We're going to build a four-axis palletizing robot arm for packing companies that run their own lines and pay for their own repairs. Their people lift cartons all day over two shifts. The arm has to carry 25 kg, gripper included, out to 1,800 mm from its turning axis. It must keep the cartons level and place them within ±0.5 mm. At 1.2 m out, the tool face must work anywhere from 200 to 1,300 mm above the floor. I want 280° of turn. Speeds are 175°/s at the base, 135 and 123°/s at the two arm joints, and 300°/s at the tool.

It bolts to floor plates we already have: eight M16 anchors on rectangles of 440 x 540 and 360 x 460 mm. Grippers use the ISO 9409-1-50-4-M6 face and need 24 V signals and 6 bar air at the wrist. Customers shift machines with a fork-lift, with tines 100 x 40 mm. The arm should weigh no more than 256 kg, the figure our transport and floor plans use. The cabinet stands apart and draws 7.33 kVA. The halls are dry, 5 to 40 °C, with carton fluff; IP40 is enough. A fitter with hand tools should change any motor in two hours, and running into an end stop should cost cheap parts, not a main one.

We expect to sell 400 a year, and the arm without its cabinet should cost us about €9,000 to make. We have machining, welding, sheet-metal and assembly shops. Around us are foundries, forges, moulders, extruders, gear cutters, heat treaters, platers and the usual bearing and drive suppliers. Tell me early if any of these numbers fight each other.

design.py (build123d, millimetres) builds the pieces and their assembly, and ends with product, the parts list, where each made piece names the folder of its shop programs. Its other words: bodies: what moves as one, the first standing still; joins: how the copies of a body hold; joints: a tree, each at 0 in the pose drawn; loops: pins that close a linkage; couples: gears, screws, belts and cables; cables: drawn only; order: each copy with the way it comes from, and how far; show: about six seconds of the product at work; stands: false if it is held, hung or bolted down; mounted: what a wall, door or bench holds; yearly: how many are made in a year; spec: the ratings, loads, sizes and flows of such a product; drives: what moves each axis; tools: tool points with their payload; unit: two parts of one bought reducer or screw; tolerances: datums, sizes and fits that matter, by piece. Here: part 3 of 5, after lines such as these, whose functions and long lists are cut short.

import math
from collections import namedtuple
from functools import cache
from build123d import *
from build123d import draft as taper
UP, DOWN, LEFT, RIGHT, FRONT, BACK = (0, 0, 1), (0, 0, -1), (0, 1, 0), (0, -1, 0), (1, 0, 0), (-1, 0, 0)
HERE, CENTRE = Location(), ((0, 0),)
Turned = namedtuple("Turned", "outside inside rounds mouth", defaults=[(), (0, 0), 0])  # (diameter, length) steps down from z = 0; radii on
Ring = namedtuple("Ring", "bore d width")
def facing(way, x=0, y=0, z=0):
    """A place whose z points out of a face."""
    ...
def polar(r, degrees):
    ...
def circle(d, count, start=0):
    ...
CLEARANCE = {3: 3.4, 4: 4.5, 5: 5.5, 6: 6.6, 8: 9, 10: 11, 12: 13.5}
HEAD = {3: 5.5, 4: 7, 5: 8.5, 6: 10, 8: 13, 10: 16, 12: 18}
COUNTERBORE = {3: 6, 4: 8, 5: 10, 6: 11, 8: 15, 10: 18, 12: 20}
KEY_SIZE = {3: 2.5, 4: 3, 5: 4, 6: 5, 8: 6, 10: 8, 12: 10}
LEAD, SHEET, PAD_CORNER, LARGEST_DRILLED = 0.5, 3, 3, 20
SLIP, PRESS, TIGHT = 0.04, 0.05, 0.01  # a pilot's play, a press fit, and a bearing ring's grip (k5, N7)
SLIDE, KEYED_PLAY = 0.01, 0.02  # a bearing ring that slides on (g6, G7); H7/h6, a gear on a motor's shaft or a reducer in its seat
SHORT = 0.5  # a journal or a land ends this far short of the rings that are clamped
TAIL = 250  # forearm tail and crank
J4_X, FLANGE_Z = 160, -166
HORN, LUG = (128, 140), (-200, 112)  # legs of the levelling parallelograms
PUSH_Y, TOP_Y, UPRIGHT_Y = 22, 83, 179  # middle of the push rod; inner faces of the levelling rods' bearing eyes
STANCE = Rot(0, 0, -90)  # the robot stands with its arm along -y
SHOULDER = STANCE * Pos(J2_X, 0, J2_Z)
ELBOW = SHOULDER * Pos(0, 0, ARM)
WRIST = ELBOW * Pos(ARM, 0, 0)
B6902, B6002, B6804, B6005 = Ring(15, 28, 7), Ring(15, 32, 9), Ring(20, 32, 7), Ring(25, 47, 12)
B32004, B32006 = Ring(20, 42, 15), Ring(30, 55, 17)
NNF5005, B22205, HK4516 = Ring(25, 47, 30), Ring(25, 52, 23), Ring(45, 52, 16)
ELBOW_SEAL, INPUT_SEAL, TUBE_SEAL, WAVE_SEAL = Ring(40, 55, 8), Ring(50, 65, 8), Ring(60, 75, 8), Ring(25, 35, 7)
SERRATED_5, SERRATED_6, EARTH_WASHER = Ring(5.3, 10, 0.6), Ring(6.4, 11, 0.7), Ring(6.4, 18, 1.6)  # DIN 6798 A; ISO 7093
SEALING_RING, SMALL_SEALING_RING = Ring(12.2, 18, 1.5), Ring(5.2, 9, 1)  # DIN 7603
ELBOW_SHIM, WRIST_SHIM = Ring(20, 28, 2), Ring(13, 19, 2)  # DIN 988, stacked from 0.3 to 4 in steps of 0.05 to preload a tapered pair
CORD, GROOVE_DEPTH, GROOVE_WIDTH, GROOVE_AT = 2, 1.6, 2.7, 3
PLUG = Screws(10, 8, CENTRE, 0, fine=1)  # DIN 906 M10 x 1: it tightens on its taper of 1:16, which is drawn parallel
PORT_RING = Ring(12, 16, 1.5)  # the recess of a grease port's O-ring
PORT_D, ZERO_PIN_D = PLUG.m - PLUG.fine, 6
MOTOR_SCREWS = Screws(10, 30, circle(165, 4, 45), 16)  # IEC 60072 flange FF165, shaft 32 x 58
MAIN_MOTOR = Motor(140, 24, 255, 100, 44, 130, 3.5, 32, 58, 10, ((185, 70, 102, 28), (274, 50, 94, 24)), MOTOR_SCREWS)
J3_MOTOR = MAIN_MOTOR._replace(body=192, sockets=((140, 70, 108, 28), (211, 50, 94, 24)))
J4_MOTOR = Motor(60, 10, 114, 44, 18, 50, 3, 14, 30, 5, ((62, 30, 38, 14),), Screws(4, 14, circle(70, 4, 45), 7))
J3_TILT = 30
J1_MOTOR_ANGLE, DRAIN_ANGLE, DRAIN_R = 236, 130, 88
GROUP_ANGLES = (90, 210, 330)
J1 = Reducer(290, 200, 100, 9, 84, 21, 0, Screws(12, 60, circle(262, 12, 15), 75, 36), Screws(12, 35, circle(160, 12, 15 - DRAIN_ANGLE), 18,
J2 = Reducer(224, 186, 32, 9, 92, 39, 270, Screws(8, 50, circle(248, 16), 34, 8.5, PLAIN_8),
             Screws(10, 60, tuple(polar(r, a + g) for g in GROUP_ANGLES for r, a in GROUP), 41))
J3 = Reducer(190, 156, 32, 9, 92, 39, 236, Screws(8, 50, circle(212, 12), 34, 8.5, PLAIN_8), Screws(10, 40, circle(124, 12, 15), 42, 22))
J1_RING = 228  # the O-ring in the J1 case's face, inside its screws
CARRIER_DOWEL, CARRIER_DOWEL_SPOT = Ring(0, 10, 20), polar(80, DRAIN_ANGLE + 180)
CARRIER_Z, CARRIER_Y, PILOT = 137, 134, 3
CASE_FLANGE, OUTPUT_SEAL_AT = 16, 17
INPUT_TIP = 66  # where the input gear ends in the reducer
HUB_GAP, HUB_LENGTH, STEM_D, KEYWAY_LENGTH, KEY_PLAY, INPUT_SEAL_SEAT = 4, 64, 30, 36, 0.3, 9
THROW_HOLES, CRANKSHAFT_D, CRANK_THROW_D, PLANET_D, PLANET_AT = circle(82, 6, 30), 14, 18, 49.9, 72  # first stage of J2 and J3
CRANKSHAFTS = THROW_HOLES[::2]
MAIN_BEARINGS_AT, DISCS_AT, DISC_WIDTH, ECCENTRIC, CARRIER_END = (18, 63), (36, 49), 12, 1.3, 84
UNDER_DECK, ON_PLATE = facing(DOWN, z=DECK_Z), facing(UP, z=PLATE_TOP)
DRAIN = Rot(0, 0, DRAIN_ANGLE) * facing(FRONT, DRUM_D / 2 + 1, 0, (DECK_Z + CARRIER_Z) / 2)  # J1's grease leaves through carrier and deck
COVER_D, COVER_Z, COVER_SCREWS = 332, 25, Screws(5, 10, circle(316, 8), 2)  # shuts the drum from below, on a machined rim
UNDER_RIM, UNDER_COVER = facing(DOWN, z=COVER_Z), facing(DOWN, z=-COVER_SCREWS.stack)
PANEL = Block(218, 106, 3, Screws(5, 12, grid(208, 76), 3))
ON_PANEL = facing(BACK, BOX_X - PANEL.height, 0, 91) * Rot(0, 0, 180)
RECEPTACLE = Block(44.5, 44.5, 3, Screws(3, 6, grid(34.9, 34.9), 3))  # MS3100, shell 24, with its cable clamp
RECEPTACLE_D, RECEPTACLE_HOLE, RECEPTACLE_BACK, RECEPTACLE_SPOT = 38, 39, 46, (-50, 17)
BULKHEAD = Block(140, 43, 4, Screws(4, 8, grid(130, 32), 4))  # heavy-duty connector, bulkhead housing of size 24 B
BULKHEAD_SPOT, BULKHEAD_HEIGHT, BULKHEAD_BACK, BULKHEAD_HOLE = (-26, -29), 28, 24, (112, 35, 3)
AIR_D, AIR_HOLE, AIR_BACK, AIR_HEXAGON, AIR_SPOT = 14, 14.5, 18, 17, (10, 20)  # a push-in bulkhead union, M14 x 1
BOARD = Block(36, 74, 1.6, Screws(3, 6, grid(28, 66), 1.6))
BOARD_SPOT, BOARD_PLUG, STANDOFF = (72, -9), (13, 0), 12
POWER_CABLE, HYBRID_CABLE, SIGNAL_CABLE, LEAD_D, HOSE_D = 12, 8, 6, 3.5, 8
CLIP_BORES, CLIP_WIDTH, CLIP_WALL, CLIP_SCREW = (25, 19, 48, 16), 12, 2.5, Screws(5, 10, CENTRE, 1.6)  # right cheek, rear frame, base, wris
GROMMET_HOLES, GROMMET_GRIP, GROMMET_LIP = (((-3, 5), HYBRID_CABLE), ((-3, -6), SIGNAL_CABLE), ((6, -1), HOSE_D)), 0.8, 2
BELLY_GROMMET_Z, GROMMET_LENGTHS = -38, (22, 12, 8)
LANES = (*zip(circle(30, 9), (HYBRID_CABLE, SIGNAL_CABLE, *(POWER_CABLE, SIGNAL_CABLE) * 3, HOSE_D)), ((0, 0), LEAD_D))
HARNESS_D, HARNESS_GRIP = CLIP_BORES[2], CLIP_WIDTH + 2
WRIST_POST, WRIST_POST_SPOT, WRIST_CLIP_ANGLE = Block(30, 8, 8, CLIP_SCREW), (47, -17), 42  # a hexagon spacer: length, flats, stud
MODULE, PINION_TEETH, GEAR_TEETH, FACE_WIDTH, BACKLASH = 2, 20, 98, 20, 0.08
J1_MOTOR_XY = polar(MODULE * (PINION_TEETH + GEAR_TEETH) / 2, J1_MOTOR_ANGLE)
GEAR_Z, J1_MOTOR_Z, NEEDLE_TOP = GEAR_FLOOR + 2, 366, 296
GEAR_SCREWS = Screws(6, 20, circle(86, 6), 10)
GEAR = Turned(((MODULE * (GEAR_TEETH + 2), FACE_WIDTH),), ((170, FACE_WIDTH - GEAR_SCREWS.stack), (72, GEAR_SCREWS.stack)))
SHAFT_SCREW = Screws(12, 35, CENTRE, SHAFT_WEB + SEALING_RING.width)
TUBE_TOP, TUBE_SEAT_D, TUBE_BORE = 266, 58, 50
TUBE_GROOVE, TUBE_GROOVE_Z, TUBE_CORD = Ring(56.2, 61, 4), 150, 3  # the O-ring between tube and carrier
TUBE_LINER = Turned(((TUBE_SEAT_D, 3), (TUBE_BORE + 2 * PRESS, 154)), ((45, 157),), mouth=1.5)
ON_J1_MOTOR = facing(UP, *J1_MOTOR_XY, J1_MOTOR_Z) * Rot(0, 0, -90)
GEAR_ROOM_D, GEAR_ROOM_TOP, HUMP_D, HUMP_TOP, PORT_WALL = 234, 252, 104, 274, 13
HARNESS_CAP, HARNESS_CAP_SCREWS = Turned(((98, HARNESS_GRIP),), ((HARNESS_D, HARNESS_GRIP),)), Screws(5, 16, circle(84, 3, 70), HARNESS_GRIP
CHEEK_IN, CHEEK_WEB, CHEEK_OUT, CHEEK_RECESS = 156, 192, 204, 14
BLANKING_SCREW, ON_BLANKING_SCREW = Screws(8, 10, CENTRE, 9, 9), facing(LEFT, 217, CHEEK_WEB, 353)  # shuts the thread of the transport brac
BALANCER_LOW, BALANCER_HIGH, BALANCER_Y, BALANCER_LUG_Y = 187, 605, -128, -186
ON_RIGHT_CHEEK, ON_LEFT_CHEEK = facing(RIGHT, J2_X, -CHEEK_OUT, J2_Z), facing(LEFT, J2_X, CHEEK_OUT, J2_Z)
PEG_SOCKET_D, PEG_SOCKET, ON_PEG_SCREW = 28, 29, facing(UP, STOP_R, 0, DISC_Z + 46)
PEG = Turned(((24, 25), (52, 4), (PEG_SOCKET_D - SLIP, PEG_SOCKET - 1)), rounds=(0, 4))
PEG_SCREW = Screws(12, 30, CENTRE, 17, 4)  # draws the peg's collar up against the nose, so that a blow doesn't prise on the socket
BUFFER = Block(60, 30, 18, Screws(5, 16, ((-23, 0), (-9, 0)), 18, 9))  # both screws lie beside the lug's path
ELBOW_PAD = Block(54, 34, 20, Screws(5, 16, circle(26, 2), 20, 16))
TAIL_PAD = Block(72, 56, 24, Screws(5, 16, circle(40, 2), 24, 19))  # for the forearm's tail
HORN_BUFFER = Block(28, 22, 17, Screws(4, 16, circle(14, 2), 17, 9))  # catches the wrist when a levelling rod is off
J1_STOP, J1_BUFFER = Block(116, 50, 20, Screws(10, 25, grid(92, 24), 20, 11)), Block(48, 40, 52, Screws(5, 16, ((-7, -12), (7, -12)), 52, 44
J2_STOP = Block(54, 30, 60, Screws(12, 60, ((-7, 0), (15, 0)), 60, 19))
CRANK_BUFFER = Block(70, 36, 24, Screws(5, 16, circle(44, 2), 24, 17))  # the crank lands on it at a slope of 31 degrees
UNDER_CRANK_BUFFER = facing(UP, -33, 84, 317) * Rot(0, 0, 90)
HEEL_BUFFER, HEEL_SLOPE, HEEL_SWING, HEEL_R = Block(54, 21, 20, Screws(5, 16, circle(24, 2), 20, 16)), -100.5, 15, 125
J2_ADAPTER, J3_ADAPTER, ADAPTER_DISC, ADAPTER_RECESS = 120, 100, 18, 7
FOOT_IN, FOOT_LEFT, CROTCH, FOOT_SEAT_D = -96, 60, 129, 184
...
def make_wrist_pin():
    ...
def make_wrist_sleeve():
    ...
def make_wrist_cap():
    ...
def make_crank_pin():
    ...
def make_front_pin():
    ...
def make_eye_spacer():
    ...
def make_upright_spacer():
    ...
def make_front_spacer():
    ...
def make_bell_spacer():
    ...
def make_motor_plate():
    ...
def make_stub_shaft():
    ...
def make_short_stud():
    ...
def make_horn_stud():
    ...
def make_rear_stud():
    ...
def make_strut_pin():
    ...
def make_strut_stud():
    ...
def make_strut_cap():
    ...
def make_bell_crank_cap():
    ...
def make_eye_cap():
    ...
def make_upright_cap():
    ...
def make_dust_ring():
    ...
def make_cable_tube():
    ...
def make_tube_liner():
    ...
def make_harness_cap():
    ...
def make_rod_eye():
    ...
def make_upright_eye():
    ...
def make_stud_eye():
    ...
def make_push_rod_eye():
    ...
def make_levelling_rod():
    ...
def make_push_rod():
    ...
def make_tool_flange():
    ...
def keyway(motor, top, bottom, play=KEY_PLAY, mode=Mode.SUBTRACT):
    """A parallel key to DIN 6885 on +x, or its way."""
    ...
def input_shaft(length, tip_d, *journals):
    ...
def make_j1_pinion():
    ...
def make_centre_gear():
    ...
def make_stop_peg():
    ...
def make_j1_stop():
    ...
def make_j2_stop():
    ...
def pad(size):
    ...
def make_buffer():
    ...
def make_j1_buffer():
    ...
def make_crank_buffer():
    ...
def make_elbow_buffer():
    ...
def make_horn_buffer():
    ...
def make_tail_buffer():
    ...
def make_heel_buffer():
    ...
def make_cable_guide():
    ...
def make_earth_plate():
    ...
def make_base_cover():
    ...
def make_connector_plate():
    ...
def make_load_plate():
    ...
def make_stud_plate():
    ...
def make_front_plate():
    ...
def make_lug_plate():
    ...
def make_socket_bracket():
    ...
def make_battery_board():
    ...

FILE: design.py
# ---- Bought parts


def sleeve(bore_d, d, z0, z1, mode=Mode.ADD):
    spun(((bore_d / 2, z0), (d / 2, z0), (d / 2, z1), (bore_d / 2, z1)), mode=mode)


def hexagon(across, z0, z1, mode=Mode.ADD):
    prism(Plane.XY, circle(across / math.cos(math.pi / 6), 6), z0, z1, mode=mode)


@cache
def cap_screw(m, length):
    """ISO 4762."""
    r, head, tip = m / 2, HEAD[m] / 2, min(0.12 * m, 0.6)
    with BuildPart() as screw:
        spun(((0, -length), (r - tip, -length), (r, tip - length), (r, 0), (head, 0), (head, 0.9 * m), (head - 0.1 * m, m), (0, m)))
        hexagon(KEY_SIZE[m], m, 0.45 * m, Mode.SUBTRACT)
    return screw.part


@cache
def make_grease_plug():
    with BuildPart() as plug:
        turn(Turned(((PLUG.m, PLUG.length),)))
        hexagon(PLUG.m / 2, 0, -4, Mode.SUBTRACT)
    return plug.part


@cache
def ring(size):
    with BuildPart() as piece:
        sleeve(size.bore, size.d, 0, size.width)
    return piece.part


def middle_rib(rim, width, rib, play=0):
    """The section of an outer ring's rib between two rows of rollers, which locates the bearing both ways."""
    near, far = (width - rib) / 2 - play, (width + rib) / 2 + play
    return ((rim, near), (rim - rib / 2, near), (rim - rib / 2, far), (rim, far)) if rib else ()


@cache
def inner_ring(size, slope=0, rib=0):
    """A ball bearing's inner ring; with a slope, a tapered bearing's cone and rollers; with a rib, two rows of rollers."""
    r, rim, w, c = size.bore / 2, size.bore / 2 + 0.16 * (size.d - size.bore), size.width, 0.3
    with BuildPart() as piece:
        spun(((r + c, 0), (rim + slope / 2, 0), *middle_rib(rim, w, rib, 0.15), (rim + 1.5 * slope, w), (r + c, w), (r, w - c), (r, c)))
    return piece.part


@cache
def outer_ring(size, slope=0, rib=0):
    r, rim, w, c = size.d / 2, size.bore / 2 + 0.16 * (size.d - size.bore) + 0.03, size.width, 0.3
    with BuildPart() as piece:
        spun(((rim + slope / 2, 0), (r - c, 0), (r, c), (r, w - c), (r - c, w), (rim + 1.5 * slope, w), *middle_rib(rim, w, rib)[::-1]))
    return piece.part


@cache
def lip_seal(size):
    r, rim, w = size.bore / 2, size.d / 2, size.width
    with BuildPart() as seal:
        spun(((r, 1), (r + 2, 1), (r + 2, w - 2), (rim - 2, w - 2), (rim - 2, 0), (rim, 0), (rim, w), (r + 0.5, w), (r, 3)))
    return seal.part


def o_ring_bore(reducer):
    return round(reducer.case_d - 2 * GROOVE_DEPTH, 1)


def o_ring(bore_d, cord=CORD):
    with BuildPart() as piece:
        Torus((bore_d + cord) / 2, cord / 2)
    return piece.part


def motor_inside(motor):
    """The rotor's drum, the brake and the encoder, each as (diameter, from, to)"""
    size, length = motor.frame, motor.body
    return ((round(0.52 * size), round(0.16 * length), round(0.66 * length)), (round(0.74 * size), round(0.76 * length), round(0.94 * length)),
            (round(0.6 * motor.cap_d), length + 2, length + round(0.7 * motor.cap)))


def notched(width, notch):
    """A square with a notch in each corner."""
    half, flat = width / 2, width / 2 - notch
    side = ((half, -flat, 1), (half, flat, 1), (flat, flat, notch / 3))
    return [corner for angle in range(0, 360, 90) for corner in swung(side, angle)]


def shaft_screw(motor):
    return WAVE_SHAFT_SCREW if motor is J4_MOTOR else SHAFT_SCREW


@cache
def motor_stator(motor):
    half, top, cap = motor.frame / 2, motor.body + motor.cap, motor.cap_d / 2
    drum, brake, encoder = motor_inside(motor)
    with BuildPart() as stator:
        prism(Plane.XY, oblong(motor.frame, motor.frame, motor.frame / 14), 0, motor.screws.stack)
        prism(Plane.XY, notched(motor.frame, motor.notch), motor.screws.stack, motor.body)
        if motor is J4_MOTOR:
            prism(Plane.XY, notched(motor.cap_d, motor.notch / 2), motor.body, top)
        else:
            spun(((0, motor.body), (cap, motor.body), (cap, top, motor.cap ** 2 / 130), (0, top)))
        sleeve(0, motor.spigot_d - SLIP, -motor.spigot, 0)
        for z, foot, tip, d in motor.sockets:
            prism(Plane.YZ, oblong(d + 8, d + 8, 2, 0, z), foot - 8, (foot + tip) / 2 + (half - foot) / 2)
            spun(((0, foot), (d / 2, foot), (d / 2, tip), (d / 2 - 2, tip), (d / 2 - 2, tip - 3), (0, tip - 3)), facing(FRONT, z=z))
        sleeve(0, motor.shaft_d + 0.1, -motor.spigot, encoder[1], Mode.SUBTRACT)
        sleeve(0, drum[0] + 1.6, drum[1] - 0.2, drum[2] + 0.2, Mode.SUBTRACT)
        sleeve(0, *brake, Mode.SUBTRACT)
        sleeve(0, *encoder, Mode.SUBTRACT)
        clear(Pos(0, 0, motor.screws.stack), motor.screws)
    return stator.part


@cache
def motor_rotor(motor):
    drum, _, encoder = motor_inside(motor)
    with BuildPart() as rotor:
        sleeve(0, motor.shaft_d - KEYED_PLAY, -motor.shaft, encoder[2] - 2)
        chamfer(rotor.edges().sort_by(Axis.Z)[0], 1)
        sleeve(0, *drum)
        keyway(motor, -11, round(-0.68 * motor.shaft), 0, Mode.ADD)
        tap(facing(DOWN, z=-motor.shaft), shaft_screw(motor))
    return rotor.part


@cache
def motor_module(motor, index):
    with BuildPart() as module:
        sleeve(motor.shaft_d + 0.4, *motor_inside(motor)[index])
    return module.part


def motor_brake(motor):
    return motor_module(motor, 1)


def motor_encoder(motor):
    return motor_module(motor, 2)


def main_bearing(reducer):
    return Ring(reducer.carrier_d - 8, reducer.carrier_d + 20, 16)


def output_seal(reducer):
    return Ring(reducer.carrier_d - KEYED_PLAY, main_bearing(reducer).d, OUTPUT_SEAL_AT - reducer.start)


def face_groove(bore_d, z0, z1):
    sleeve(bore_d, bore_d + 2 * GROOVE_WIDTH, z0, z1, Mode.SUBTRACT)


CARRIER_FACE, ON_OUTPUT_SEAL = facing(DOWN) * Rot(0, 0, 180), facing(DOWN, z=OUTPUT_SEAL_AT)


def reducer_case(reducer):
    bearing, groove = main_bearing(reducer), reducer.length - GROOVE_AT
    with BuildPart() as case:
        sleeve(bearing.d - 4, reducer.case_d - KEYED_PLAY, reducer.start, reducer.length)
        for z in MAIN_BEARINGS_AT:
            sleeve(0, bearing.d, z, z + bearing.width, Mode.SUBTRACT)
        with Locations(*((*spot, DISCS_AT[0]) for spot in circle(bearing.d - 4, reducer.lobes + 1, 3))):
            Cylinder(2.5, 2 * DISC_WIDTH + 1, align=(Align.CENTER, Align.CENTER, Align.MIN))
        sleeve(0, bearing.d, 0, reducer.start + output_seal(reducer).width, Mode.SUBTRACT)
        if reducer.flange_d:
            seat = CHEEK_OUT - CARRIER_Y
            sleeve(o_ring_bore(reducer), reducer.case_d, groove - GROOVE_WIDTH / 2, groove + GROOVE_WIDTH / 2, Mode.SUBTRACT)
            sleeve(reducer.case_d - 2, reducer.flange_d, seat, seat + CASE_FLANGE)
            drill(Pos(0, 0, seat + CASE_FLANGE), reducer.case_screws.spots, CLEARANCE[reducer.case_screws.m], CASE_FLANGE)
        else:
            clear(facing(DOWN, z=reducer.start), reducer.case_screws)
            face_groove(J1_RING, reducer.length - GROOVE_DEPTH, reducer.length)
    return case.part


def reducer_carrier(reducer):
    bearing, front, rear = main_bearing(reducer), DISCS_AT[0] - 1, DISCS_AT[1] + DISC_WIDTH + 1
    with BuildPart() as carrier:
        sleeve(0, reducer.carrier_d - KEYED_PLAY, 0, MAIN_BEARINGS_AT[0] - 0.05)
        chamfer(carrier.edges().sort_by(Axis.Z)[0], LEAD)
        sleeve(0, bearing.bore - 0.06, 1, front)
        with Locations(*((*spot, front) for spot in circle(0.76 * reducer.carrier_d, 6))):
            Cylinder(0.06 * reducer.carrier_d, rear - front, align=(Align.CENTER, Align.CENTER, Align.MIN))
        sleeve(reducer.input_d + 0.1, bearing.bore - 0.06, rear, CARRIER_END)
        sleeve(bearing.bore - 2, reducer.carrier_d, MAIN_BEARINGS_AT[1] + bearing.width + 0.05, CARRIER_END)
        if reducer is J1:
            bore(CARRIER_FACE, (TUBE_GROOVE.d, front))
            dowel_hole(facing(DOWN, *CARRIER_DOWEL_SPOT), (0, 0), CARRIER_DOWEL)
        else:
            drill(Pos(0, 0, CARRIER_END), CRANKSHAFTS, PLANET_D + 2, CARRIER_END - PLANET_AT)
            drill(Pos(0, 0, CARRIER_END), CRANKSHAFTS, CRANKSHAFT_D, CARRIER_END - front + 5)
        if reducer is not J3:
            outlet = facing(DOWN, *polar(DRAIN_R, DRAIN_ANGLE)) if reducer is J1 else CARRIER_FACE
            drill(outlet, CENTRE, PORT_D, front)
            drill(outlet, CENTRE, PORT_RING.d, PORT_RING.width)
        tap(CARRIER_FACE, reducer.carrier_screws)
    return carrier.part


@cache
def cycloid_disc(reducer):
    points = 4 * reducer.lobes
    with BuildPart() as disc:
        with BuildSketch():
            with BuildLine():
                rim = [Vector(polar(reducer.carrier_d / 2 + 2 + ECCENTRIC * math.cos(k * math.pi / 2), k * 360 / points)) for k in range(points)]
                Spline([Vector(ECCENTRIC, 0) + spot for spot in rim], periodic=True)
            make_face()
            with Locations(*circle(0.76 * reducer.carrier_d, 6)):
                Circle(0.06 * reducer.carrier_d, mode=Mode.SUBTRACT)
            if reducer is not J1:
                with Locations(*THROW_HOLES):
                    Circle(CRANK_THROW_D / 2, mode=Mode.SUBTRACT)
            Circle(reducer.input_d / 2 + 1, mode=Mode.SUBTRACT)
        extrude(amount=DISC_WIDTH)
    return disc.part


@cache
def make_crankshaft():
    with BuildPart() as shaft:
        sleeve(0, CRANKSHAFT_D, DISCS_AT[0] - 6, PLANET_AT)
        for z in DISCS_AT:
            sleeve(0, CRANK_THROW_D, z, z + DISC_WIDTH)
        sleeve(0, PLANET_D, PLANET_AT, CARRIER_END)
    return shaft.part


def make_j1_reducer_input():
    top = GEAR_Z - CARRIER_Z
    with BuildPart() as shaft:
        sleeve(TUBE_SEAL.bore + 4, J1.input_d, DISCS_AT[0] - 0.9, top)
        sleeve(J1.input_d - 2, J1.input_d + 1.6, DISCS_AT[0], DISCS_AT[1] + DISC_WIDTH + 0.9)
        sleeve(TUBE_SEAL.bore + 4, GEAR.inside[1][0] - SLIP, top, top + 5)
        tap(Pos(0, 0, top), GEAR_SCREWS)
    return shaft.part


def input_gear(adapter_length):
    with BuildPart() as gear:
        turn(input_shaft(CHEEK_OUT + CASE_FLANGE + adapter_length - HUB_GAP - CARRIER_Y - INPUT_TIP, J2.input_d))
        keyway(MAIN_MOTOR, 0, -KEYWAY_LENGTH)
    return gear.part

def make_circular_spline():
    with BuildPart() as case:
        sleeve(WAVE_BEARING.bore + 1, WAVE_PILOT_D - SLIP, -PILOT, 0)
        sleeve(WAVE_BEARING.bore + 1, WAVE_FLANGE.d, 0, WAVE_FLANGE.width)
        sleeve(WAVE_BEARING.bore + 1, WAVE_BODY_D, 0, WAVE_BEARING_AT + WAVE_BEARING.width - 1)
        sleeve(0, WAVE_BEARING.d, WAVE_BEARING_AT, WAVE_LENGTH, Mode.SUBTRACT)
        sleeve(0, WAVE_BEARING.bore + 8, WAVE_BEARING_AT - 3, WAVE_LENGTH, Mode.SUBTRACT)
        clear(Pos(0, 0, WAVE_FLANGE.width), WAVE_SCREWS)
        face_groove(WAVE_RING, 0, GROOVE_DEPTH)
    return case.part


def make_flexspline():
    hub, disc = WAVE_BEARING.bore, WAVE_BEARING_AT + WAVE_BEARING.width
    with BuildPart() as output:
        sleeve(hub - 2, hub - 0.06, 4, WAVE_BEARING_AT)
        sleeve(0, hub + 6, WAVE_BEARING_AT - 2, WAVE_BEARING_AT - 0.05)
        sleeve(0, hub - 0.06, WAVE_BEARING_AT - 2, WAVE_LENGTH)
        sleeve(0, hub + 3, disc + 0.05, WAVE_LENGTH)
        sleeve(0, WAVE_OUTPUT_D - SLIP, disc + 1, WAVE_LENGTH)
        chamfer(output.edges().sort_by(Axis.Z)[-1], LEAD)
        tap(Pos(0, 0, WAVE_LENGTH), FLANGE_SCREWS, through=WAVE_LENGTH - disc - 1)
        dowel_hole(Pos(0, 0, WAVE_LENGTH) * Rot(0, 0, 180), FLANGE_DOWEL_SPOT, FLANGE_DOWEL)
        drill(Pos(0, 0, WAVE_LENGTH), CENTRE, PORT_D, WAVE_LENGTH)
        tap(Pos(0, 0, WAVE_LENGTH), PLUG)
    return output.part


def make_wave_generator():
    top, seat = WAVE_CAM_AT - WAVE_WEB - J4_MOTOR.shaft + HUB_GAP, WAVE_CAM_AT - WAVE_WEB
    with BuildPart() as wave:
        sleeve(J4_MOTOR.shaft_d, WAVE_SEAL.bore, top, seat)
        chamfer(wave.edges().group_by(Axis.Z)[0], LEAD)
        keyway(J4_MOTOR, top, seat)
        sleeve(CLEARANCE[WAVE_SHAFT_SCREW.m], WAVE_SEAL.bore, seat, WAVE_CAM_AT)
        with BuildSketch(Plane.XY.offset(WAVE_CAM_AT)):
            Ellipse(WAVE_BEARING.bore / 2 - 1.1, WAVE_BEARING.bore / 2 - 2.3)
            Circle(COUNTERBORE[WAVE_SHAFT_SCREW.m] / 2, mode=Mode.SUBTRACT)
        extrude(amount=WAVE_CAM)
    return wave.part


def dowel(size):
    """ISO 2338."""
    with BuildPart() as pin:
        sleeve(0, size.d, 0, size.width)
        chamfer(pin.edges().filter_by(GeomType.CIRCLE), size.d / 10)
    return pin.part


def diamond_pin(size):
    """Its head is relieved to two lands at +y and -y: it clocks a piece that a pilot centres, and gives it 0.1 each way along x."""
    half = size.width / 2
    with BuildPart() as pin:
        turn(Turned(((size.d - SLIP, half - 2), (size.d - 2, 2), (size.d + 2 * TIGHT, half))))
        with BuildSketch(Plane.XY.offset(-half)):
            Circle(size.d)
            Polygon((0.4 * size.d, 0), (0, 0.65 * size.d), (-0.4 * size.d, 0), (0, -0.65 * size.d), mode=Mode.SUBTRACT)
        extrude(amount=size.width, mode=Mode.SUBTRACT)
    return pin.part


def make_e_clip():
    with BuildPart() as clip:
        sleeve(E_CLIP.bore, E_CLIP.d, 0, E_CLIP.width)
        prism(Plane.XY, oblong(E_CLIP.d, 0.84 * E_CLIP.bore, 0, -E_CLIP.d / 2), 0, E_CLIP.width, mode=Mode.SUBTRACT)
    return clip.part


def strut_eye():
    spun([(r, z, 2) for r, z in ((STRUT_EYE.bore / 2, -9), (STRUT_EYE.d / 2, -9), (STRUT_EYE.d / 2, 9), (STRUT_EYE.bore / 2, 9))], facing(LEFT))


def make_balancer_barrel():
    top = -27
    with BuildPart() as barrel_:
        strut_eye()
        sleeve(0, 17, top, -14)
        sleeve(0, BARREL_D, top - BARREL_LENGTH, top)
        sleeve(0, STRUT_ROD_D + 0.1, top - BARREL_LENGTH, top - 100, Mode.SUBTRACT)
        sleeve(0, PISTON_D + 0.1, PISTON_AT + STRUT_RESERVE - STRUT_STROKE, PISTON_AT + STRUT_RESERVE + PISTON_LENGTH, Mode.SUBTRACT)
    return barrel_.part


def make_balancer_rod():
    piston = BALANCER_HIGH - BALANCER_LOW + PISTON_AT
    with BuildPart() as rod:
        strut_eye()
        spun(((0, 14), (8, 14), (14, 28), (14, 66), (0, 66)))
        hexagon(30, 66, 76)
        sleeve(0, STRUT_ROD_D, 76, piston)
        sleeve(0, PISTON_D, piston, piston + PISTON_LENGTH)
    return rod.part


def make_power_connector():
    length, width, corner = BULKHEAD_HOLE
    with BuildPart() as socket:
        add(pad(BULKHEAD))
        prism(Plane.XY, oblong(length + 8, BULKHEAD.width, corner), 0, BULKHEAD_HEIGHT - BULKHEAD.height)
        prism(Plane.XY, oblong(length, width, corner), 8, BULKHEAD_HEIGHT, mode=Mode.SUBTRACT)
        prism(Plane.XY, oblong(length - 1, width - 1, corner), 0, -BULKHEAD_BACK)
        with Locations(*((*spot, 8) for spot in circle(length - 8, 2, 5))):
            Cylinder(2, 12, align=(Align.CENTER, Align.CENTER, Align.MIN))
    return socket.part


@cache
def make_air_union():
    with BuildPart() as union:
        sleeve(0, AIR_D, -AIR_BACK, 9)
        hexagon(AIR_HEXAGON, 0, 4)
        drill(Pos(0, 0, 9), CENTRE, HOSE_D, 12)
        sleeve(0, HOSE_D - 3, -AIR_BACK, 0, Mode.SUBTRACT)
    return union.part


def make_signal_connector():
    with BuildPart() as socket:
        add(pad(RECEPTACLE))
        sleeve(0, RECEPTACLE_D, -RECEPTACLE_BACK, 16)
        sleeve(0, RECEPTACLE_D - 4, 4, 16, Mode.SUBTRACT)
        prism(Plane.XY, oblong(3, 4, 0.5, 0, RECEPTACLE_D / 2 - 2.5), 4, 15)
    return socket.part


def make_tool_socket():
    with BuildPart() as socket:
        sleeve(0, TOOL_SOCKET_D, -TOOL_SOCKET_BACK, 0)
        sleeve(12, 20, 0, 4)
    return socket.part


@cache
def panel_nut(d, across):
    with BuildPart() as nut:
        hexagon(across, 0, -4)
        sleeve(0, d, -4, 0, Mode.SUBTRACT)
    return nut.part


def p_clip(bore_d):
    loop = clip_loop(bore_d)
    with BuildPart() as clip:
        prism(Plane.XY, oblong(loop.position.X + 6, CLIP_WIDTH, 2, loop.position.X / 2 - 3), 0, CLIP_SCREW.stack)
        with Locations(loop):
            Cylinder(bore_d / 2 + CLIP_WALL - 0.1, CLIP_WIDTH + 2)
            Cylinder(bore_d / 2, CLIP_WIDTH + 2, mode=Mode.SUBTRACT)
        clear(Pos(0, 0, CLIP_SCREW.stack), CLIP_SCREW)
    return clip.part


@cache
def grommet(length, width, depth, holes=GROMMET_HOLES):
    """It grips the cables and the hose, and its lip springs out behind the wall; round if length and width are alike."""
    with BuildPart() as piece:
        for swell, start, end in ((GROMMET_GRIP, 0, -depth), (GROMMET_LIP, -depth, -depth - GROMMET_LIP)):
            if length == width:
                sleeve(0, length + 2 * swell, end, start)
            else:
                prism(Plane.XY, oblong(length, width, 2), start, end, inset=-swell)
        for spot, d in holes:
            drill(HERE, [spot], d, depth + GROMMET_LIP)
    return piece.part


@cache
def make_standoff():
    with BuildPart() as post:
        hexagon(5.5, 0, -STANDOFF)
        sleeve(0, 3, -STANDOFF - PANEL.height, -STANDOFF)
        tap(HERE, BOARD.screws._replace(spots=CENTRE))
    return post.part


def make_wrist_post():
    with BuildPart() as post:
        hexagon(WRIST_POST.width, 0, -WRIST_POST.length)
        sleeve(0, CLIP_SCREW.m, -WRIST_POST.length - WRIST_POST.height, -WRIST_POST.length)
        tap(HERE, CLIP_SCREW)
    return post.part


# ---- Places in the product


def spread(screws, *faces):
    """The screws of one pattern on each of these outer faces."""
    return [face * Pos(*spot, screws.washer.width - screws.sink) * cap_screw(screws.m, screws.length) for face in faces for spot in screws.spots]


def washers(screws, *faces):
    return [face * Pos(*spot, -screws.sink) * ring(screws.washer) for face in faces for spot in screws.spots]


def over(place, rise):
    return place * Pos(0, 0, rise)


def bearings(size, *faces, slope=0, rib=0):
    """Inner and outer rings of the bearings that lie just under these faces."""
    return [[down(face, size.width) * half(size, slope, rib) for face in faces] for half in (inner_ring, outer_ring)]


def discs(place, reducer):
    """A reducer's two discs, half a turn apart."""
    return [over(place, z) * Rot(0, 0, 180 * k) * cycloid_disc(reducer) for k, z in enumerate(DISCS_AT)]


AT_J1_CARRIER, AT_J1_MOTOR, AT_PANEL = over(STANCE, CARRIER_Z), STANCE * ON_J1_MOTOR, STANCE * ON_PANEL
AT_J1_CASE = AT_J1_CARRIER * Rot(0, 0, J1_MOTOR_ANGLE)
AT_J2, AT_J3 = SHOULDER * facing(RIGHT, y=-CARRIER_Y), SHOULDER * facing(LEFT, y=CARRIER_Y)
AT_J4 = WRIST * UNDER_BOWL * Rot(0, 0, 180)
AT_GEAR = over(AT_J1_CASE, GEAR_Z - CARRIER_Z + FACE_WIDTH)
AT_J1_ROTOR = STANCE * Pos(*J1_MOTOR_XY, J1_MOTOR_Z) * Rot(0, 0, J1_MOTOR_ANGLE + 180 / PINION_TEETH)
AT_J2_MOTOR = STANCE * over(ON_RIGHT_CHEEK, CASE_FLANGE + J2_ADAPTER) * Rot(0, 0, 180)
AT_J3_MOTOR = STANCE * over(ON_LEFT_CHEEK, CASE_FLANGE + J3_ADAPTER) * Rot(0, 0, -90 - J3_TILT)
AT_J4_MOTOR = WRIST * over(ON_J4_SEAT, PLATE_SCREWS.stack)
LARGE_MOTORS = (AT_J1_MOTOR, AT_J2_MOTOR, AT_J3_MOTOR)
AT_FLANGE = over(AT_J4, COLLAR_Z - FLANGE_Z) * Rot(0, 0, 180)
AT_POWER, AT_SIGNAL = AT_PANEL * Pos(*BULKHEAD_SPOT, BULKHEAD.height), AT_PANEL * Pos(*RECEPTACLE_SPOT, RECEPTACLE.height)
AT_BOARD = AT_PANEL * facing(DOWN, *BOARD_SPOT, -PANEL.height - STANDOFF)
AT_J1_STOP = STANCE * over(UNDER_J1_STOP, J1_STOP.height)
AT_J2_STOPS = [STANCE * over(place, J2_STOP.height) for place in UNDER_J2_STOPS]
AT_J1_BUFFERS = [AT_J1_STOP * over(face, J1_BUFFER.height) for face in J1_STOP_FACES]
AT_BUFFERS = [stop * over(J2_STOP_FACE, BUFFER.height) for stop in AT_J2_STOPS]
AT_CRANK_BUFFER = STANCE * over(UNDER_CRANK_BUFFER, CRANK_BUFFER.height)
AT_BASE_EARTH = STANCE * over(BASE_EARTH, BASE_EARTH_SCREW.stack)
AT_J2_FLANGE, AT_J3_FLANGE = STANCE * over(ON_RIGHT_CHEEK, J2.case_screws.stack), STANCE * over(ON_LEFT_CHEEK, J3.case_screws.stack)
AT_ELBOW_PAD, AT_TAIL_PAD, AT_GUIDE = (SHOULDER * over(place, size.height) for place, size, _ in IN_FORK)
AT_HEEL_BUFFER = SHOULDER * over(UNDER_HEEL_BUFFER, HEEL_BUFFER.height)
AT_COVER, AT_HARNESS_CAP = STANCE * over(UNDER_RIM, COVER_SCREWS.stack), STANCE * over(ON_HUMP, HARNESS_GRIP)
AT_HORN_BUFFER = WRIST * over(UNDER_HORN_BUFFER, HORN_BUFFER.height)
AT_PEG, AT_EARTH_BAR = STANCE * over(UNDER_NOSE, height(PEG, 2)), STANCE * over(UNDER_EARTH_BAR, EARTH_BAR.height)
AT_LOAD_PLATES = SHOULDER * over(IN_FOOT, SHEET)
AT_STUB = SHOULDER * over(ON_STUB, height(STUB_SHAFT, 3))
AT_CRANK_PIN = SHOULDER * over(ON_CRANK_BOSS, height(CRANK_PIN, 1))
AT_ELBOW_CAP, AT_BELL_PIN = SHOULDER * over(ON_ELBOW_RIGHT, height(ELBOW_CAP, 1)), SHOULDER * over(ON_ELBOW_LEFT, height(BELL_PIN, 3))
AT_TAIL_PIN, AT_TAIL_CAP = (ELBOW * over(face, height(TAIL_CAP, 1)) for face in ON_TAIL)
AT_WRIST_PIN, AT_WRIST_CAP = (WRIST * over(face, height(WRIST_CAP, 1)) for face in ON_EARS)
AT_ELBOW_SLEEVE = over(AT_BELL_PIN * far_end(BELL_PIN), ELBOW_DRAW.stack)
AT_TAIL_SLEEVE = over(AT_TAIL_PIN * far_end(TAIL_PIN), TAIL_DRAW.stack)
AT_WRIST_SLEEVE = over(AT_WRIST_PIN * far_end(WRIST_PIN), WRIST_DRAW.stack)
AT_CRANK_END, AT_BELL_END = over(AT_CRANK_PIN * far_end(CRANK_PIN), SHORT), over(AT_BELL_PIN, SHORT)
AT_BELL_CAP = ELBOW * over(ON_BELL, height(BELL_CAP, 1))
# the eyes' lips lie on opposite sides, so that the rod is held both ways
AT_PUSH_EYES = [joint * facing(side, -TAIL, PUSH_Y + side[1] * PUSH_EYE_WIDTH / 2) * Rot(0, 0, -90) for joint, side in ((SHOULDER, LEFT), (ELBOW, RIGHT))]
# the levelling rods' eyes at the turntable's lug, the bell crank's rear and the horn, then the one at the bell crank's front
AT_EYES = [joint * facing(LEFT, leg[0], y + EYE_WIDTH, leg[1]) * Rot(0, 0, toward)
           for joint, leg, y, toward in ((SHOULDER, LUG, UPRIGHT_Y, -90), (ELBOW, LUG, UPRIGHT_Y, 90), (WRIST, HORN, TOP_Y, 180))]
AT_STUD_EYE, AT_FRONT_PIN = ELBOW * facing(LEFT, HORN[0], BELL_BOSS_IN - STUD_GAP, HORN[1]), ELBOW * over(ON_BELL_FRONT, height(FRONT_PIN, 1))
AT_FRONT_PLATE = over(AT_FRONT_PIN * far_end(FRONT_PIN), FRONT_PLATE_SCREWS.stack)
AT_EYE_ENDS = [down(eye, EYE_WIDTH - EYE_JOURNAL) for eye in AT_EYES]
AT_STUDS = [down(end, SHORT) for end in AT_EYE_ENDS]
AT_LUG_PLATE = over(AT_EYE_ENDS[0], LUG_PLATE)
AT_STUD_PLATES = [over(place * far_end(shape), STUD_SCREWS.stack) for place, shape in zip(AT_STUDS[::2], (SHORT_STUD, HORN_STUD))]
AT_UPRIGHT_CAP, AT_EYE_CAP = (over(eye, height(shape, 1)) for eye, shape in zip(AT_EYES[1:], (UPRIGHT_CAP, EYE_CAP)))
AT_STRUT_PIN, AT_STRUT_STUD = STANCE * over(ON_STRUT_LUG, height(STRUT_PIN, 1)), SHOULDER * over(ON_STRUT_BOSS, height(STRUT_STUD, 3))
AT_STRUT_CAP = over(AT_STRUT_STUD, height(STRUT_CAP))
AT_BRACKET = WRIST * UNDER_BRACKET
AT_TOOL_SOCKET = AT_BRACKET * ON_BRACKET_LEG
AT_AIR_INLET, AT_AIR_OUTLET = AT_PANEL * Pos(*AIR_SPOT), AT_TOOL_SOCKET * Pos(*AIR_OUTLET_SPOT)
AT_PLUGS = (STANCE * PEDESTAL_PLUG, STANCE * LEVEL_PLUG, *(AT_J2_MOTOR * place for place in adapter_plugs(J2, J2_ADAPTER)),
            *(AT_J3_MOTOR * place for place in adapter_plugs(J3, J3_ADAPTER)), SHOULDER * IN_FOOT, WRIST * WRIST_PLUG, over(AT_J4, WAVE_LENGTH), STANCE * DRAIN)
AT_CLIPS = [*(STANCE * place for place in (*UNDER_CLIPS, UNDER_BASE_CLIP)), WRIST * over(UNDER_WRIST_POST, WRIST_POST.length)]
AT_HARNESS_GROMMETS = (STANCE * ALONG_LOOP[0], AT_HARNESS_CAP)
AT_GROMMETS = (SHOULDER * facing(DOWN, *ARM_CABLE_HOLE, CROTCH), ELBOW * facing(DOWN, *BELLY_HOLE, BELLY_GROMMET_Z),
               ELBOW * facing(RIGHT, WINDOW_AT[0], -FOREARM_HALF, WINDOW_AT[1]))

if __name__ == "__main__":
    elbow_cones, elbow_cups = bearings(B32006, *(ELBOW * down(face, HUB_HALF - ELBOW_CONE_Y) for face in ON_HUB), slope=3.5)
    wrist_cones, wrist_cups = bearings(B32004, *(ELBOW * down(face, NOSE_HALF - WRIST_CONE_Y) for face in ON_NOSE), slope=3)
    stub_inner, stub_outer = bearings(B22205, AT_STUB)
    bell_inner, bell_outer = bearings(B6005, AT_BELL_END, down(AT_BELL_END, BELL_JOURNAL - B6005.width))
    push_inner, push_outer = bearings(NNF5005, *(down(eye, PUSH_EYE_LIP) for eye in AT_PUSH_EYES), rib=3)
    upright_inner, upright_outer = bearings(B6002, *(down(end, z) for end in AT_EYE_ENDS[:2] for z in (0, EYE_JOURNAL - B6002.width)))
    eye_inner, eye_outer = bearings(B6902, AT_EYE_ENDS[2], down(AT_EYE_ENDS[2], EYE_JOURNAL - B6902.width))
    front_inner, front_outer = bearings(B6804, AT_STUD_EYE, down(AT_STUD_EYE, STUD_EYE_WIDTH - B6804.width))
    buffer, j1_buffer, j2_stop, load_plate = make_buffer(), make_j1_buffer(), make_j2_stop(), make_load_plate()
    push_rod_eye, upright_eye, levelling_rod = make_push_rod_eye(), make_upright_eye(), make_levelling_rod()
    upright_spacer, stud_plate, dust_ring = make_upright_spacer(), make_stud_plate(), make_dust_ring()
    assembly = Compound(children=[
        STANCE * make_base(),  # Base-1
        over(STANCE, TUBE_TOP) * make_cable_tube(),  # Cable tube-1
        over(STANCE, TUBE_TOP + height(TUBE_LINER, 1)) * make_tube_liner(),  # Tube liner-1
        AT_COVER * make_base_cover(),  # Base cover-1
        *spread(COVER_SCREWS, AT_COVER),  # Cover screw
        over(STANCE, TUBE_GROOVE_Z + TUBE_GROOVE.width / 2) * o_ring(TUBE_GROOVE.bore, TUBE_CORD),  # Tube O-ring-1
        STANCE * BASE_EARTH * ring(SERRATED_6),  # Base serrated washer-1
        *washers(BASE_EARTH_SCREW, AT_BASE_EARTH),  # Earth washer
        *spread(BASE_EARTH_SCREW, AT_BASE_EARTH),  # Base earth screw
        AT_J1_CARRIER * Pos(*CARRIER_DOWEL_SPOT, CARRIER_DOWEL.width / 2) * Rot(0, 0, DRAIN_ANGLE) * diamond_pin(CARRIER_DOWEL),  # Carrier dowel-1
        AT_J1_STOP * make_j1_stop(),  # J1 stop-1
        *spread(J1_STOP.screws, AT_J1_STOP),  # J1 stop screw
        *[place * j1_buffer for place in AT_J1_BUFFERS],  # J1 buffer
        *spread(J1_BUFFER.screws, *AT_J1_BUFFERS),  # Buffer screw
        *[place * buffer for place in AT_BUFFERS],  # Buffer
        *spread(BUFFER.screws, *AT_BUFFERS),  # Buffer screw
        AT_PANEL * make_connector_plate(),  # Connector plate-1
        *spread(PANEL.screws, AT_PANEL),  # Plate screw
        AT_POWER * make_power_connector(),  # Power connector-1
        *spread(BULKHEAD.screws, AT_POWER),  # Power connector screw
        AT_SIGNAL * make_signal_connector(),  # Signal connector-1
        *spread(RECEPTACLE.screws, AT_SIGNAL),  # Connector screw
        *[place * make_air_union() for place in (AT_AIR_INLET, AT_AIR_OUTLET)],  # Air union
        *[place * panel_nut(AIR_D, AIR_HEXAGON) for place in (down(AT_AIR_INLET, PANEL.height), down(AT_AIR_OUTLET, BRACKET.height))],  # Air nut
        AT_BOARD * make_battery_board(),  # Battery board-1
        *[AT_BOARD * Pos(*spot) * make_standoff() for spot in BOARD.screws.spots],  # Standoff
        *spread(BOARD.screws, over(AT_BOARD, BOARD.height)),  # Board screw

        AT_J1_CARRIER * reducer_carrier(J1),  # J1 reducer carrier-1
        AT_J1_CASE * reducer_case(J1),  # J1 reducer case-1
        AT_J1_CASE * make_j1_reducer_input(),  # J1 reducer input-1
        *[over(AT_J1_CASE, z) * ring(main_bearing(J1)) for z in MAIN_BEARINGS_AT],  # J1 main bearing
        *discs(AT_J1_CARRIER, J1),  # J1 cycloid disc
        AT_J1_CASE * ON_OUTPUT_SEAL * lip_seal(output_seal(J1)),  # J1 output seal-1
        over(AT_J1_CASE, J1.length - GROOVE_DEPTH / 2) * o_ring(J1_RING),  # J1 O-ring-1
        *spread(J1.carrier_screws, STANCE * UNDER_DECK),  # J1 carrier screw
        *spread(J1.case_screws, STANCE * over(UNDER_TABLE, J1.case_screws.stack)),  # J1 case screw
        AT_GEAR * make_centre_gear(),  # Centre gear-1

        *spread(GEAR_SCREWS, down(AT_GEAR, GEAR.inside[0][1])),  # Gear screw
        STANCE * make_turntable(),  # Turntable-1
        over(STANCE, GEAR_ROOM_TOP) * lip_seal(TUBE_SEAL),  # Tube seal-1
        AT_PEG * make_stop_peg(),  # Stop peg-1
        *spread(PEG_SCREW, STANCE * ON_PEG_SCREW),  # Peg screw
        *spread(BLANKING_SCREW, STANCE * ON_BLANKING_SCREW),  # Blanking screw
        STANCE * down(ON_NEEDLE_WEB, HK4516.width) * ring(HK4516._replace(bore=HK4516.bore + SLIP)),  # Pinion needle bearing-1
        AT_EARTH_BAR * make_earth_plate(),  # Earth plate-1
        *spread(EARTH_SCREWS, AT_EARTH_BAR),  # Earth screw
        *washers(EARTH_SCREWS, AT_EARTH_BAR),  # Serrated washer
        AT_CLIPS[0] * p_clip(CLIP_BORES[0]),  # Large cable clip-1
        AT_CLIPS[1] * p_clip(CLIP_BORES[1]),  # Small cable clip-1
        AT_CLIPS[2] * p_clip(CLIP_BORES[2]),  # Base cable clip-1
        AT_CLIPS[3] * p_clip(CLIP_BORES[3]),  # Wrist cable clip-1
        AT_CLIPS[3] * make_wrist_post(),  # Wrist post-1
        *[place * grommet(HARNESS_D, HARNESS_D, HARNESS_GRIP, LANES) for place in AT_HARNESS_GROMMETS],  # Harness grommet
        AT_HARNESS_CAP * make_harness_cap(),  # Harness cap-1
        *spread(HARNESS_CAP_SCREWS, AT_HARNESS_CAP),  # Harness cap screw
        *spread(CLIP_SCREW, *(over(place, CLIP_SCREW.stack) for place in AT_CLIPS)),  # Clip screw
        *[place * make_grease_plug() for place in AT_PLUGS],  # Grease plug
        down(AT_J1_ROTOR, HUB_GAP) * make_j1_pinion(),  # J1 pinion-1
        AT_J1_MOTOR * motor_stator(MAIN_MOTOR),  # J1 motor stator-1
        AT_J1_ROTOR * motor_rotor(MAIN_MOTOR),  # J1 motor rotor-1
        AT_J1_MOTOR * motor_brake(MAIN_MOTOR),  # J1 brake-1
        AT_J1_MOTOR * motor_encoder(MAIN_MOTOR),  # J1 encoder-1
        *spread(MOTOR_SCREWS, *(over(place, MOTOR_SCREWS.stack) for place in LARGE_MOTORS)),  # Motor screw
        *spread(SHAFT_SCREW, *(place * facing(DOWN, z=-MAIN_MOTOR.shaft - SHAFT_SCREW.stack) for place in LARGE_MOTORS)),  # Shaft screw
        *[down(place, MAIN_MOTOR.shaft + SHAFT_SCREW.stack) * ring(SEALING_RING) for place in LARGE_MOTORS],  # Sealing ring
        *[down(place, HUB_GAP + INPUT_SEAL_SEAT) * lip_seal(INPUT_SEAL) for place in LARGE_MOTORS],  # Input seal

        AT_J2 * reducer_carrier(J2),  # J2 reducer carrier-1
        AT_J2 * reducer_case(J2),  # J2 reducer case-1
        down(AT_J2_MOTOR, HUB_GAP) * input_gear(J2_ADAPTER),  # J2 reducer input-1
        *[over(AT_J2, z) * ring(main_bearing(J2)) for z in MAIN_BEARINGS_AT],  # J2 main bearing
        *discs(AT_J2, J2),  # J2 cycloid disc
        *[AT_J2 * Pos(*spot) * make_crankshaft() for spot in CRANKSHAFTS],  # J2 crankshaft
        AT_J2 * ON_OUTPUT_SEAL * lip_seal(output_seal(J2)),  # J2 output seal-1
        over(AT_J2, J2.length - GROOVE_AT) * o_ring(o_ring_bore(J2)),  # J2 O-ring-1
        over(AT_J2, PORT_RING.width / 2) * o_ring(PORT_RING.bore),  # Port O-ring-1
        AT_J1_CARRIER * Pos(*polar(DRAIN_R, DRAIN_ANGLE), PORT_RING.width / 2) * o_ring(PORT_RING.bore),  # Port O-ring-2
        AT_J2_MOTOR * make_j2_adapter(),  # J2 adapter-1
        *washers(J2.case_screws, AT_J2_FLANGE),  # J2 case washer
        *spread(J2.case_screws, AT_J2_FLANGE),  # J2 case screw
        AT_J2_MOTOR * motor_stator(MAIN_MOTOR),  # J2 motor stator-1
        AT_J2_MOTOR * motor_rotor(MAIN_MOTOR),  # J2 motor rotor-1
        AT_J2_MOTOR * motor_brake(MAIN_MOTOR),  # J2 brake-1
        AT_J2_MOTOR * motor_encoder(MAIN_MOTOR),  # J2 encoder-1
        *[place * j2_stop for place in AT_J2_STOPS],  # J2 stop
        *spread(J2_STOP.screws, *AT_J2_STOPS),  # J2 stop screw

        AT_J3 * reducer_carrier(J3),  # J3 reducer carrier-1
        AT_J3 * reducer_case(J3),  # J3 reducer case-1
        down(AT_J3_MOTOR, HUB_GAP) * input_gear(J3_ADAPTER),  # J3 reducer input-1
        *[over(AT_J3, z) * ring(main_bearing(J3)) for z in MAIN_BEARINGS_AT],  # J3 main bearing
        *discs(AT_J3, J3),  # J3 cycloid disc
        *[AT_J3 * Pos(*spot) * make_crankshaft() for spot in CRANKSHAFTS],  # J3 crankshaft
        AT_J3 * ON_OUTPUT_SEAL * lip_seal(output_seal(J3)),  # J3 output seal-1
        over(AT_J3, J3.length - GROOVE_AT) * o_ring(o_ring_bore(J3)),  # J3 O-ring-1
        AT_J3_MOTOR * make_j3_adapter(),  # J3 adapter-1
        *washers(J3.case_screws, AT_J3_FLANGE),  # J3 case washer
        *spread(J3.case_screws, AT_J3_FLANGE),  # J3 case screw
        AT_J3_MOTOR * motor_stator(J3_MOTOR),  # J3 motor stator-1
        AT_J3_MOTOR * motor_rotor(J3_MOTOR),  # J3 motor rotor-1
        AT_J3_MOTOR * motor_brake(J3_MOTOR),  # J3 brake-1
        AT_J3_MOTOR * motor_encoder(J3_MOTOR),  # J3 encoder-1
        SHOULDER * make_crank(),  # Crank-1
        *spread(J3.carrier_screws, SHOULDER * IN_CRANK),  # J3 carrier screw
        AT_CRANK_PIN * make_crank_pin(),  # Crank pin-1
        *spread(CRANK_PIN_SCREWS, AT_CRANK_PIN),  # Crank pin screw
        *washers(END_10, AT_CRANK_END),  # Crank washer
        *spread(END_10, AT_CRANK_END),  # Crank end screw

        SHOULDER * make_lower_arm(),  # Lower arm-1
        *[AT_LOAD_PLATES * Rot(0, 0, angle - GROUP_ANGLES[0]) * load_plate for angle in GROUP_ANGLES],  # Load plate
        *spread(J2.carrier_screws, AT_LOAD_PLATES),  # J2 carrier screw
        AT_GROMMETS[0] * grommet(CABLE_HOLE_D, CABLE_HOLE_D, GROMMET_LENGTHS[0]),  # Arm grommet-1
        AT_STUB * make_stub_shaft(),  # Stub shaft-1
        *washers(STUB_SCREWS, SHOULDER * IN_STUB),  # Stub washer
        *spread(STUB_SCREWS, SHOULDER * IN_STUB),  # Stub screw
        *stub_inner,  # Stub bearing inner
        *stub_outer,  # Stub bearing outer
        AT_ELBOW_PAD * make_elbow_buffer(),  # Elbow buffer-1
        *spread(ELBOW_PAD.screws, AT_ELBOW_PAD),  # Buffer screw
        AT_TAIL_PAD * make_tail_buffer(),  # Tail buffer-1
        *spread(TAIL_PAD.screws, AT_TAIL_PAD),  # Buffer screw
        AT_GUIDE * make_cable_guide(),  # Cable guide-1
        *spread(GUIDE.screws, AT_GUIDE),  # Guide screw
        AT_CRANK_BUFFER * make_crank_buffer(),  # Crank buffer-1
        *spread(CRANK_BUFFER.screws, AT_CRANK_BUFFER),  # Buffer screw
        AT_HEEL_BUFFER * make_heel_buffer(),  # Heel buffer-1
        *spread(HEEL_BUFFER.screws, AT_HEEL_BUFFER),  # Buffer screw
        AT_STRUT_PIN * make_strut_pin(),  # Strut pin-1
        AT_STRUT_STUD * make_strut_stud(),  # Strut stud-1
        *spread(STRUT_FLANGE_SCREWS, AT_STRUT_PIN, down(AT_STRUT_STUD, height(STRUT_STUD, 2))),  # Strut screw
        down(AT_STRUT_PIN, height(STRUT_PIN, 4)) * make_e_clip(),  # Strut clip-1
        AT_STRUT_CAP * make_strut_cap(),  # Strut cap-1
        *spread(STRUT_CAP_SCREWS, AT_STRUT_CAP),  # Strut screw
        SHOULDER * Pos(0, BALANCER_Y, BALANCER_LOW) * make_balancer_rod(),  # Balancer rod-1
        SHOULDER * Pos(0, BALANCER_Y, BALANCER_HIGH) * make_balancer_barrel(),  # Balancer barrel-1

        ELBOW * make_forearm(),  # Forearm-1
        AT_GROMMETS[1] * grommet(BELLY_HOLE_D, BELLY_HOLE_D, GROMMET_LENGTHS[1]),  # Elbow grommet-1
        AT_GROMMETS[2] * grommet(*WINDOW, GROMMET_LENGTHS[2]),  # Window grommet-1
        *elbow_cones,  # Elbow bearing inner
        *elbow_cups,  # Elbow bearing outer
        *[ELBOW * down(face, ELBOW_SEAL.width) * lip_seal(ELBOW_SEAL) for face in ON_HUB],  # Elbow seal
        down(AT_ELBOW_SLEEVE, ELBOW_DRAW.stack) * ring(ELBOW_SHIM),  # Elbow shim-1
        AT_ELBOW_SLEEVE * make_elbow_sleeve(),  # Elbow sleeve-1
        *spread(ELBOW_DRAW, AT_ELBOW_SLEEVE),  # Elbow draw screw
        AT_ELBOW_CAP * make_elbow_cap(),  # Elbow cap-1
        *spread(ELBOW_SCREWS, AT_ELBOW_CAP),  # Elbow screw
        AT_BELL_PIN * make_bell_crank_pin(),  # Bell crank pin-1
        *spread(BELL_PIN_SCREWS, down(AT_BELL_PIN, height(BELL_PIN, 2))),  # Bell pin screw, thread lock
        down(AT_PUSH_EYES[0], PUSH_EYE_WIDTH / 2) * make_push_rod(),  # Push rod-1
        *[place * push_rod_eye for place in AT_PUSH_EYES],  # Push rod eye
        *push_inner,  # Push rod bearing inner
        *push_outer,  # Push rod bearing outer
        AT_TAIL_PIN * make_tail_pin(),  # Tail pin-1
        AT_TAIL_SLEEVE * make_tail_sleeve(),  # Tail sleeve-1
        *spread(TAIL_DRAW, AT_TAIL_SLEEVE),  # Tail draw screw
        AT_TAIL_CAP * make_tail_cap(),  # Tail cap-1
        *spread(TAIL_SCREWS, AT_TAIL_PIN, AT_TAIL_CAP),  # Tail screw

        ELBOW * make_bell_crank(),  # Bell crank-1
        *bell_inner,  # Bell bearing inner
        *bell_outer,  # Bell bearing outer
        down(AT_BELL_END, B6005.width) * make_bell_spacer(),  # Bell spacer-1
        *washers(END_10, AT_BELL_END),  # Bell washer
        *spread(END_10, AT_BELL_END),  # Bell end screw
        AT_BELL_CAP * make_bell_crank_cap(),  # Bell crank cap-1
        *spread(BELL_CAP_SCREWS, AT_BELL_CAP),  # Bell cap screw
        *[down(eye, EYE_WIDTH - ROD_AT) * levelling_rod for eye in AT_EYES[::2]],  # Levelling rod
        *[place * upright_eye for place in AT_EYES[:2]],  # Upright eye
        *upright_inner,  # Upright bearing inner
        *upright_outer,  # Upright bearing outer
        *[down(end, B6002.width) * upright_spacer for end in AT_EYE_ENDS[:2]],  # Upright spacer
        AT_EYES[2] * make_rod_eye(),  # Rod eye-1
        *eye_inner,  # Eye bearing inner
        *eye_outer,  # Eye bearing outer
        down(AT_EYE_ENDS[2], B6902.width) * make_eye_spacer(),  # Eye spacer-1
        AT_STUD_EYE * make_stud_eye(),  # Stud eye-1
        *front_inner,  # Front bearing inner
        *front_outer,  # Front bearing outer
        down(AT_STUD_EYE, B6804.width) * make_front_spacer(),  # Front spacer-1
        AT_FRONT_PIN * make_front_pin(),  # Front pin-1
        AT_FRONT_PLATE * make_front_plate(),  # Front plate-1
        *spread(FRONT_PLATE_SCREWS, AT_FRONT_PLATE),  # Front plate screw, thread lock
        AT_STUDS[0] * make_short_stud(),  # Short stud-1
        AT_STUDS[1] * make_rear_stud(),  # Rear stud-1
        *spread(REAR_STUD_SCREWS, down(AT_STUDS[1], height(REAR_STUD, 2))),  # Rear stud screw
        AT_STUDS[2] * make_horn_stud(),  # Horn stud-1
        *[place * stud_plate for place in AT_STUD_PLATES],  # Stud plate
        *spread(STUD_SCREWS, *AT_STUD_PLATES),  # Stud screw, thread lock
        AT_LUG_PLATE * make_lug_plate(),  # Lug plate-1
        *spread(LUG_PLATE_SCREWS, AT_LUG_PLATE),  # Lug plate screw
        *washers(END_6, *AT_EYE_ENDS[1:]),  # Eye washer
        *spread(END_6, *AT_EYE_ENDS[1:]),  # Eye end screw
        AT_UPRIGHT_CAP * make_upright_cap(),  # Upright cap-1
        *spread(UPRIGHT_CAP_SCREWS, AT_UPRIGHT_CAP),  # Upright cap screw
        AT_EYE_CAP * make_eye_cap(),  # Eye cap-1
        *spread(EYE_CAP_SCREWS, AT_EYE_CAP, AT_FRONT_PIN),  # Eye cap screw

        WRIST * make_wrist_housing(),  # Wrist housing-1
        *wrist_cones,  # Wrist bearing inner
        *wrist_cups,  # Wrist bearing outer
        *[ELBOW * over(face, height(DUST_RING, 1)) * dust_ring for face in ON_NOSE],  # Dust ring
        AT_WRIST_PIN * make_wrist_pin(),  # Wrist pin-1
        down(AT_WRIST_SLEEVE, WRIST_DRAW.stack) * ring(WRIST_SHIM),  # Wrist shim-1
        AT_WRIST_SLEEVE * make_wrist_sleeve(),  # Wrist sleeve-1
        *spread(WRIST_DRAW, AT_WRIST_SLEEVE),  # Wrist draw screw
        AT_WRIST_CAP * make_wrist_cap(),  # Wrist cap-1
        *spread(WRIST_SCREWS, AT_WRIST_PIN, AT_WRIST_CAP),  # Wrist screw
        AT_HORN_BUFFER * make_horn_buffer(),  # Horn buffer-1
        *spread(HORN_BUFFER.screws, AT_HORN_BUFFER),  # Horn buffer screw
        AT_BRACKET * make_socket_bracket(),  # Socket bracket-1
        *washers(BRACKET.screws, over(AT_BRACKET, BRACKET.height)),  # Bracket washer
        *spread(BRACKET.screws, over(AT_BRACKET, BRACKET.height)),  # Bracket screw
        AT_TOOL_SOCKET * make_tool_socket(),  # Tool socket-1
        down(AT_TOOL_SOCKET, BRACKET.height) * panel_nut(TOOL_SOCKET_D, 19),  # Socket nut-1
        AT_J4_MOTOR * motor_stator(J4_MOTOR),  # J4 motor stator-1
        AT_J4_MOTOR * motor_rotor(J4_MOTOR),  # J4 motor rotor-1
        AT_J4_MOTOR * motor_brake(J4_MOTOR),  # J4 brake-1
        AT_J4_MOTOR * motor_encoder(J4_MOTOR),  # J4 encoder-1
        *spread(J4_MOTOR.screws, over(AT_J4_MOTOR, J4_MOTOR.screws.stack)),  # J4 motor screw
        AT_J4_MOTOR * make_motor_plate(),  # Motor plate-1
        *spread(PLATE_SCREWS, AT_J4_MOTOR),  # Motor plate screw
        down(AT_J4_MOTOR, HUB_GAP + WAVE_SEAL.width) * lip_seal(WAVE_SEAL),  # J4 input seal-1
        down(AT_J4_MOTOR, PLATE_SCREWS.stack + PLATE_GROOVE.width / 2) * o_ring(PLATE_GROOVE.bore, TUBE_CORD),  # Plate O-ring-1
        over(AT_J4, GROOVE_DEPTH / 2) * o_ring(WAVE_RING),  # J4 O-ring-1
        over(AT_J4, WAVE_CAM_AT) * ring(SMALL_SEALING_RING),  # J4 sealing ring-1
        *spread(WAVE_SHAFT_SCREW, over(AT_J4, WAVE_CAM_AT + SMALL_SEALING_RING.width)),  # J4 shaft screw
        AT_J4 * make_circular_spline(),  # J4 circular spline-1
        AT_J4 * make_flexspline(),  # J4 flexspline-1
        AT_J4 * make_wave_generator(),  # J4 wave generator-1
        over(AT_J4, WAVE_BEARING_AT) * ring(WAVE_BEARING),  # J4 crossed roller bearing-1
        *spread(WAVE_SCREWS, over(AT_J4, WAVE_SCREWS.stack)),  # J4 case screw
        AT_FLANGE * make_tool_flange(),  # Tool flange-1
        AT_FLANGE * IN_DRUM * Pos(*FLANGE_DOWEL_SPOT, -FLANGE_DOWEL.width / 2) * dowel(FLANGE_DOWEL),  # Flange dowel-1
        *spread(FLANGE_SCREWS, AT_FLANGE),  # Flange screw
    ])


# ---- The product

RED, BLACK, AMBER, OXIDE, BRIGHT = "#ee2229 paint", "#1d1d1f paint", "#b8601c plastic", "blackened steel", "zinc steel"
MOTOR_GREY = "#38383a paint"
SHAFT_STEEL, MILD, CAST_ALUMINIUM = "alloy steel 42CrMo4", "mild steel S235", "aluminium A356"  # the castings go out to be heat-treated to T6


def made(material, finish, *pieces):
    return {name: {"folder": name.lower().replace(" ", "_"), "material": material, "finish": finish} for name in pieces}


def copies(name, last, first=1):
    return [f"{name}-{k}" for k in range(first, last + 1)]


def point(place, x=0, y=0, z=0):
    return [round(v, 3) for v in (place * Pos(x, y, z)).position]


def way(place, direction=UP):
    return [round(v, 6) for v in (place * Pos(*direction)).position - place.position]


ITS_LEFT, ITS_RIGHT, ITS_FRONT, ITS_BACK = (way(STANCE, side) for side in (LEFT, RIGHT, FRONT, BACK))


def threads(place, screws):
    return [{"male": False, "d": screws.m, "pitch": thread_pitch(screws), "from": point(place, *spot), "to": point(place, *spot, -thread_depth(screws))} for spot in screws.spots]


def stud_thread(screws, start, length):
    return {"male": True, "d": screws.m, "pitch": thread_pitch(screws), "from": [0, 0, -start], "to": [0, 0, -start - length]}


def seat(place, d, size, position=0, depth=2):
    """A bore's band on the size as drawn, and the zone of its axis."""
    return {"at": point(place, d / 2, 0, -depth), "size": size, "ra": 1.6, **({"position": position} if position else {})}


def journals(shape, *steps, size="h6"):
    return [{"at": [shape.outside[k][0] / 2, 0, shape.outside[k][1] / 2 - height(shape, k + 1)], "size": size, "ra": 0.8} for k in steps]
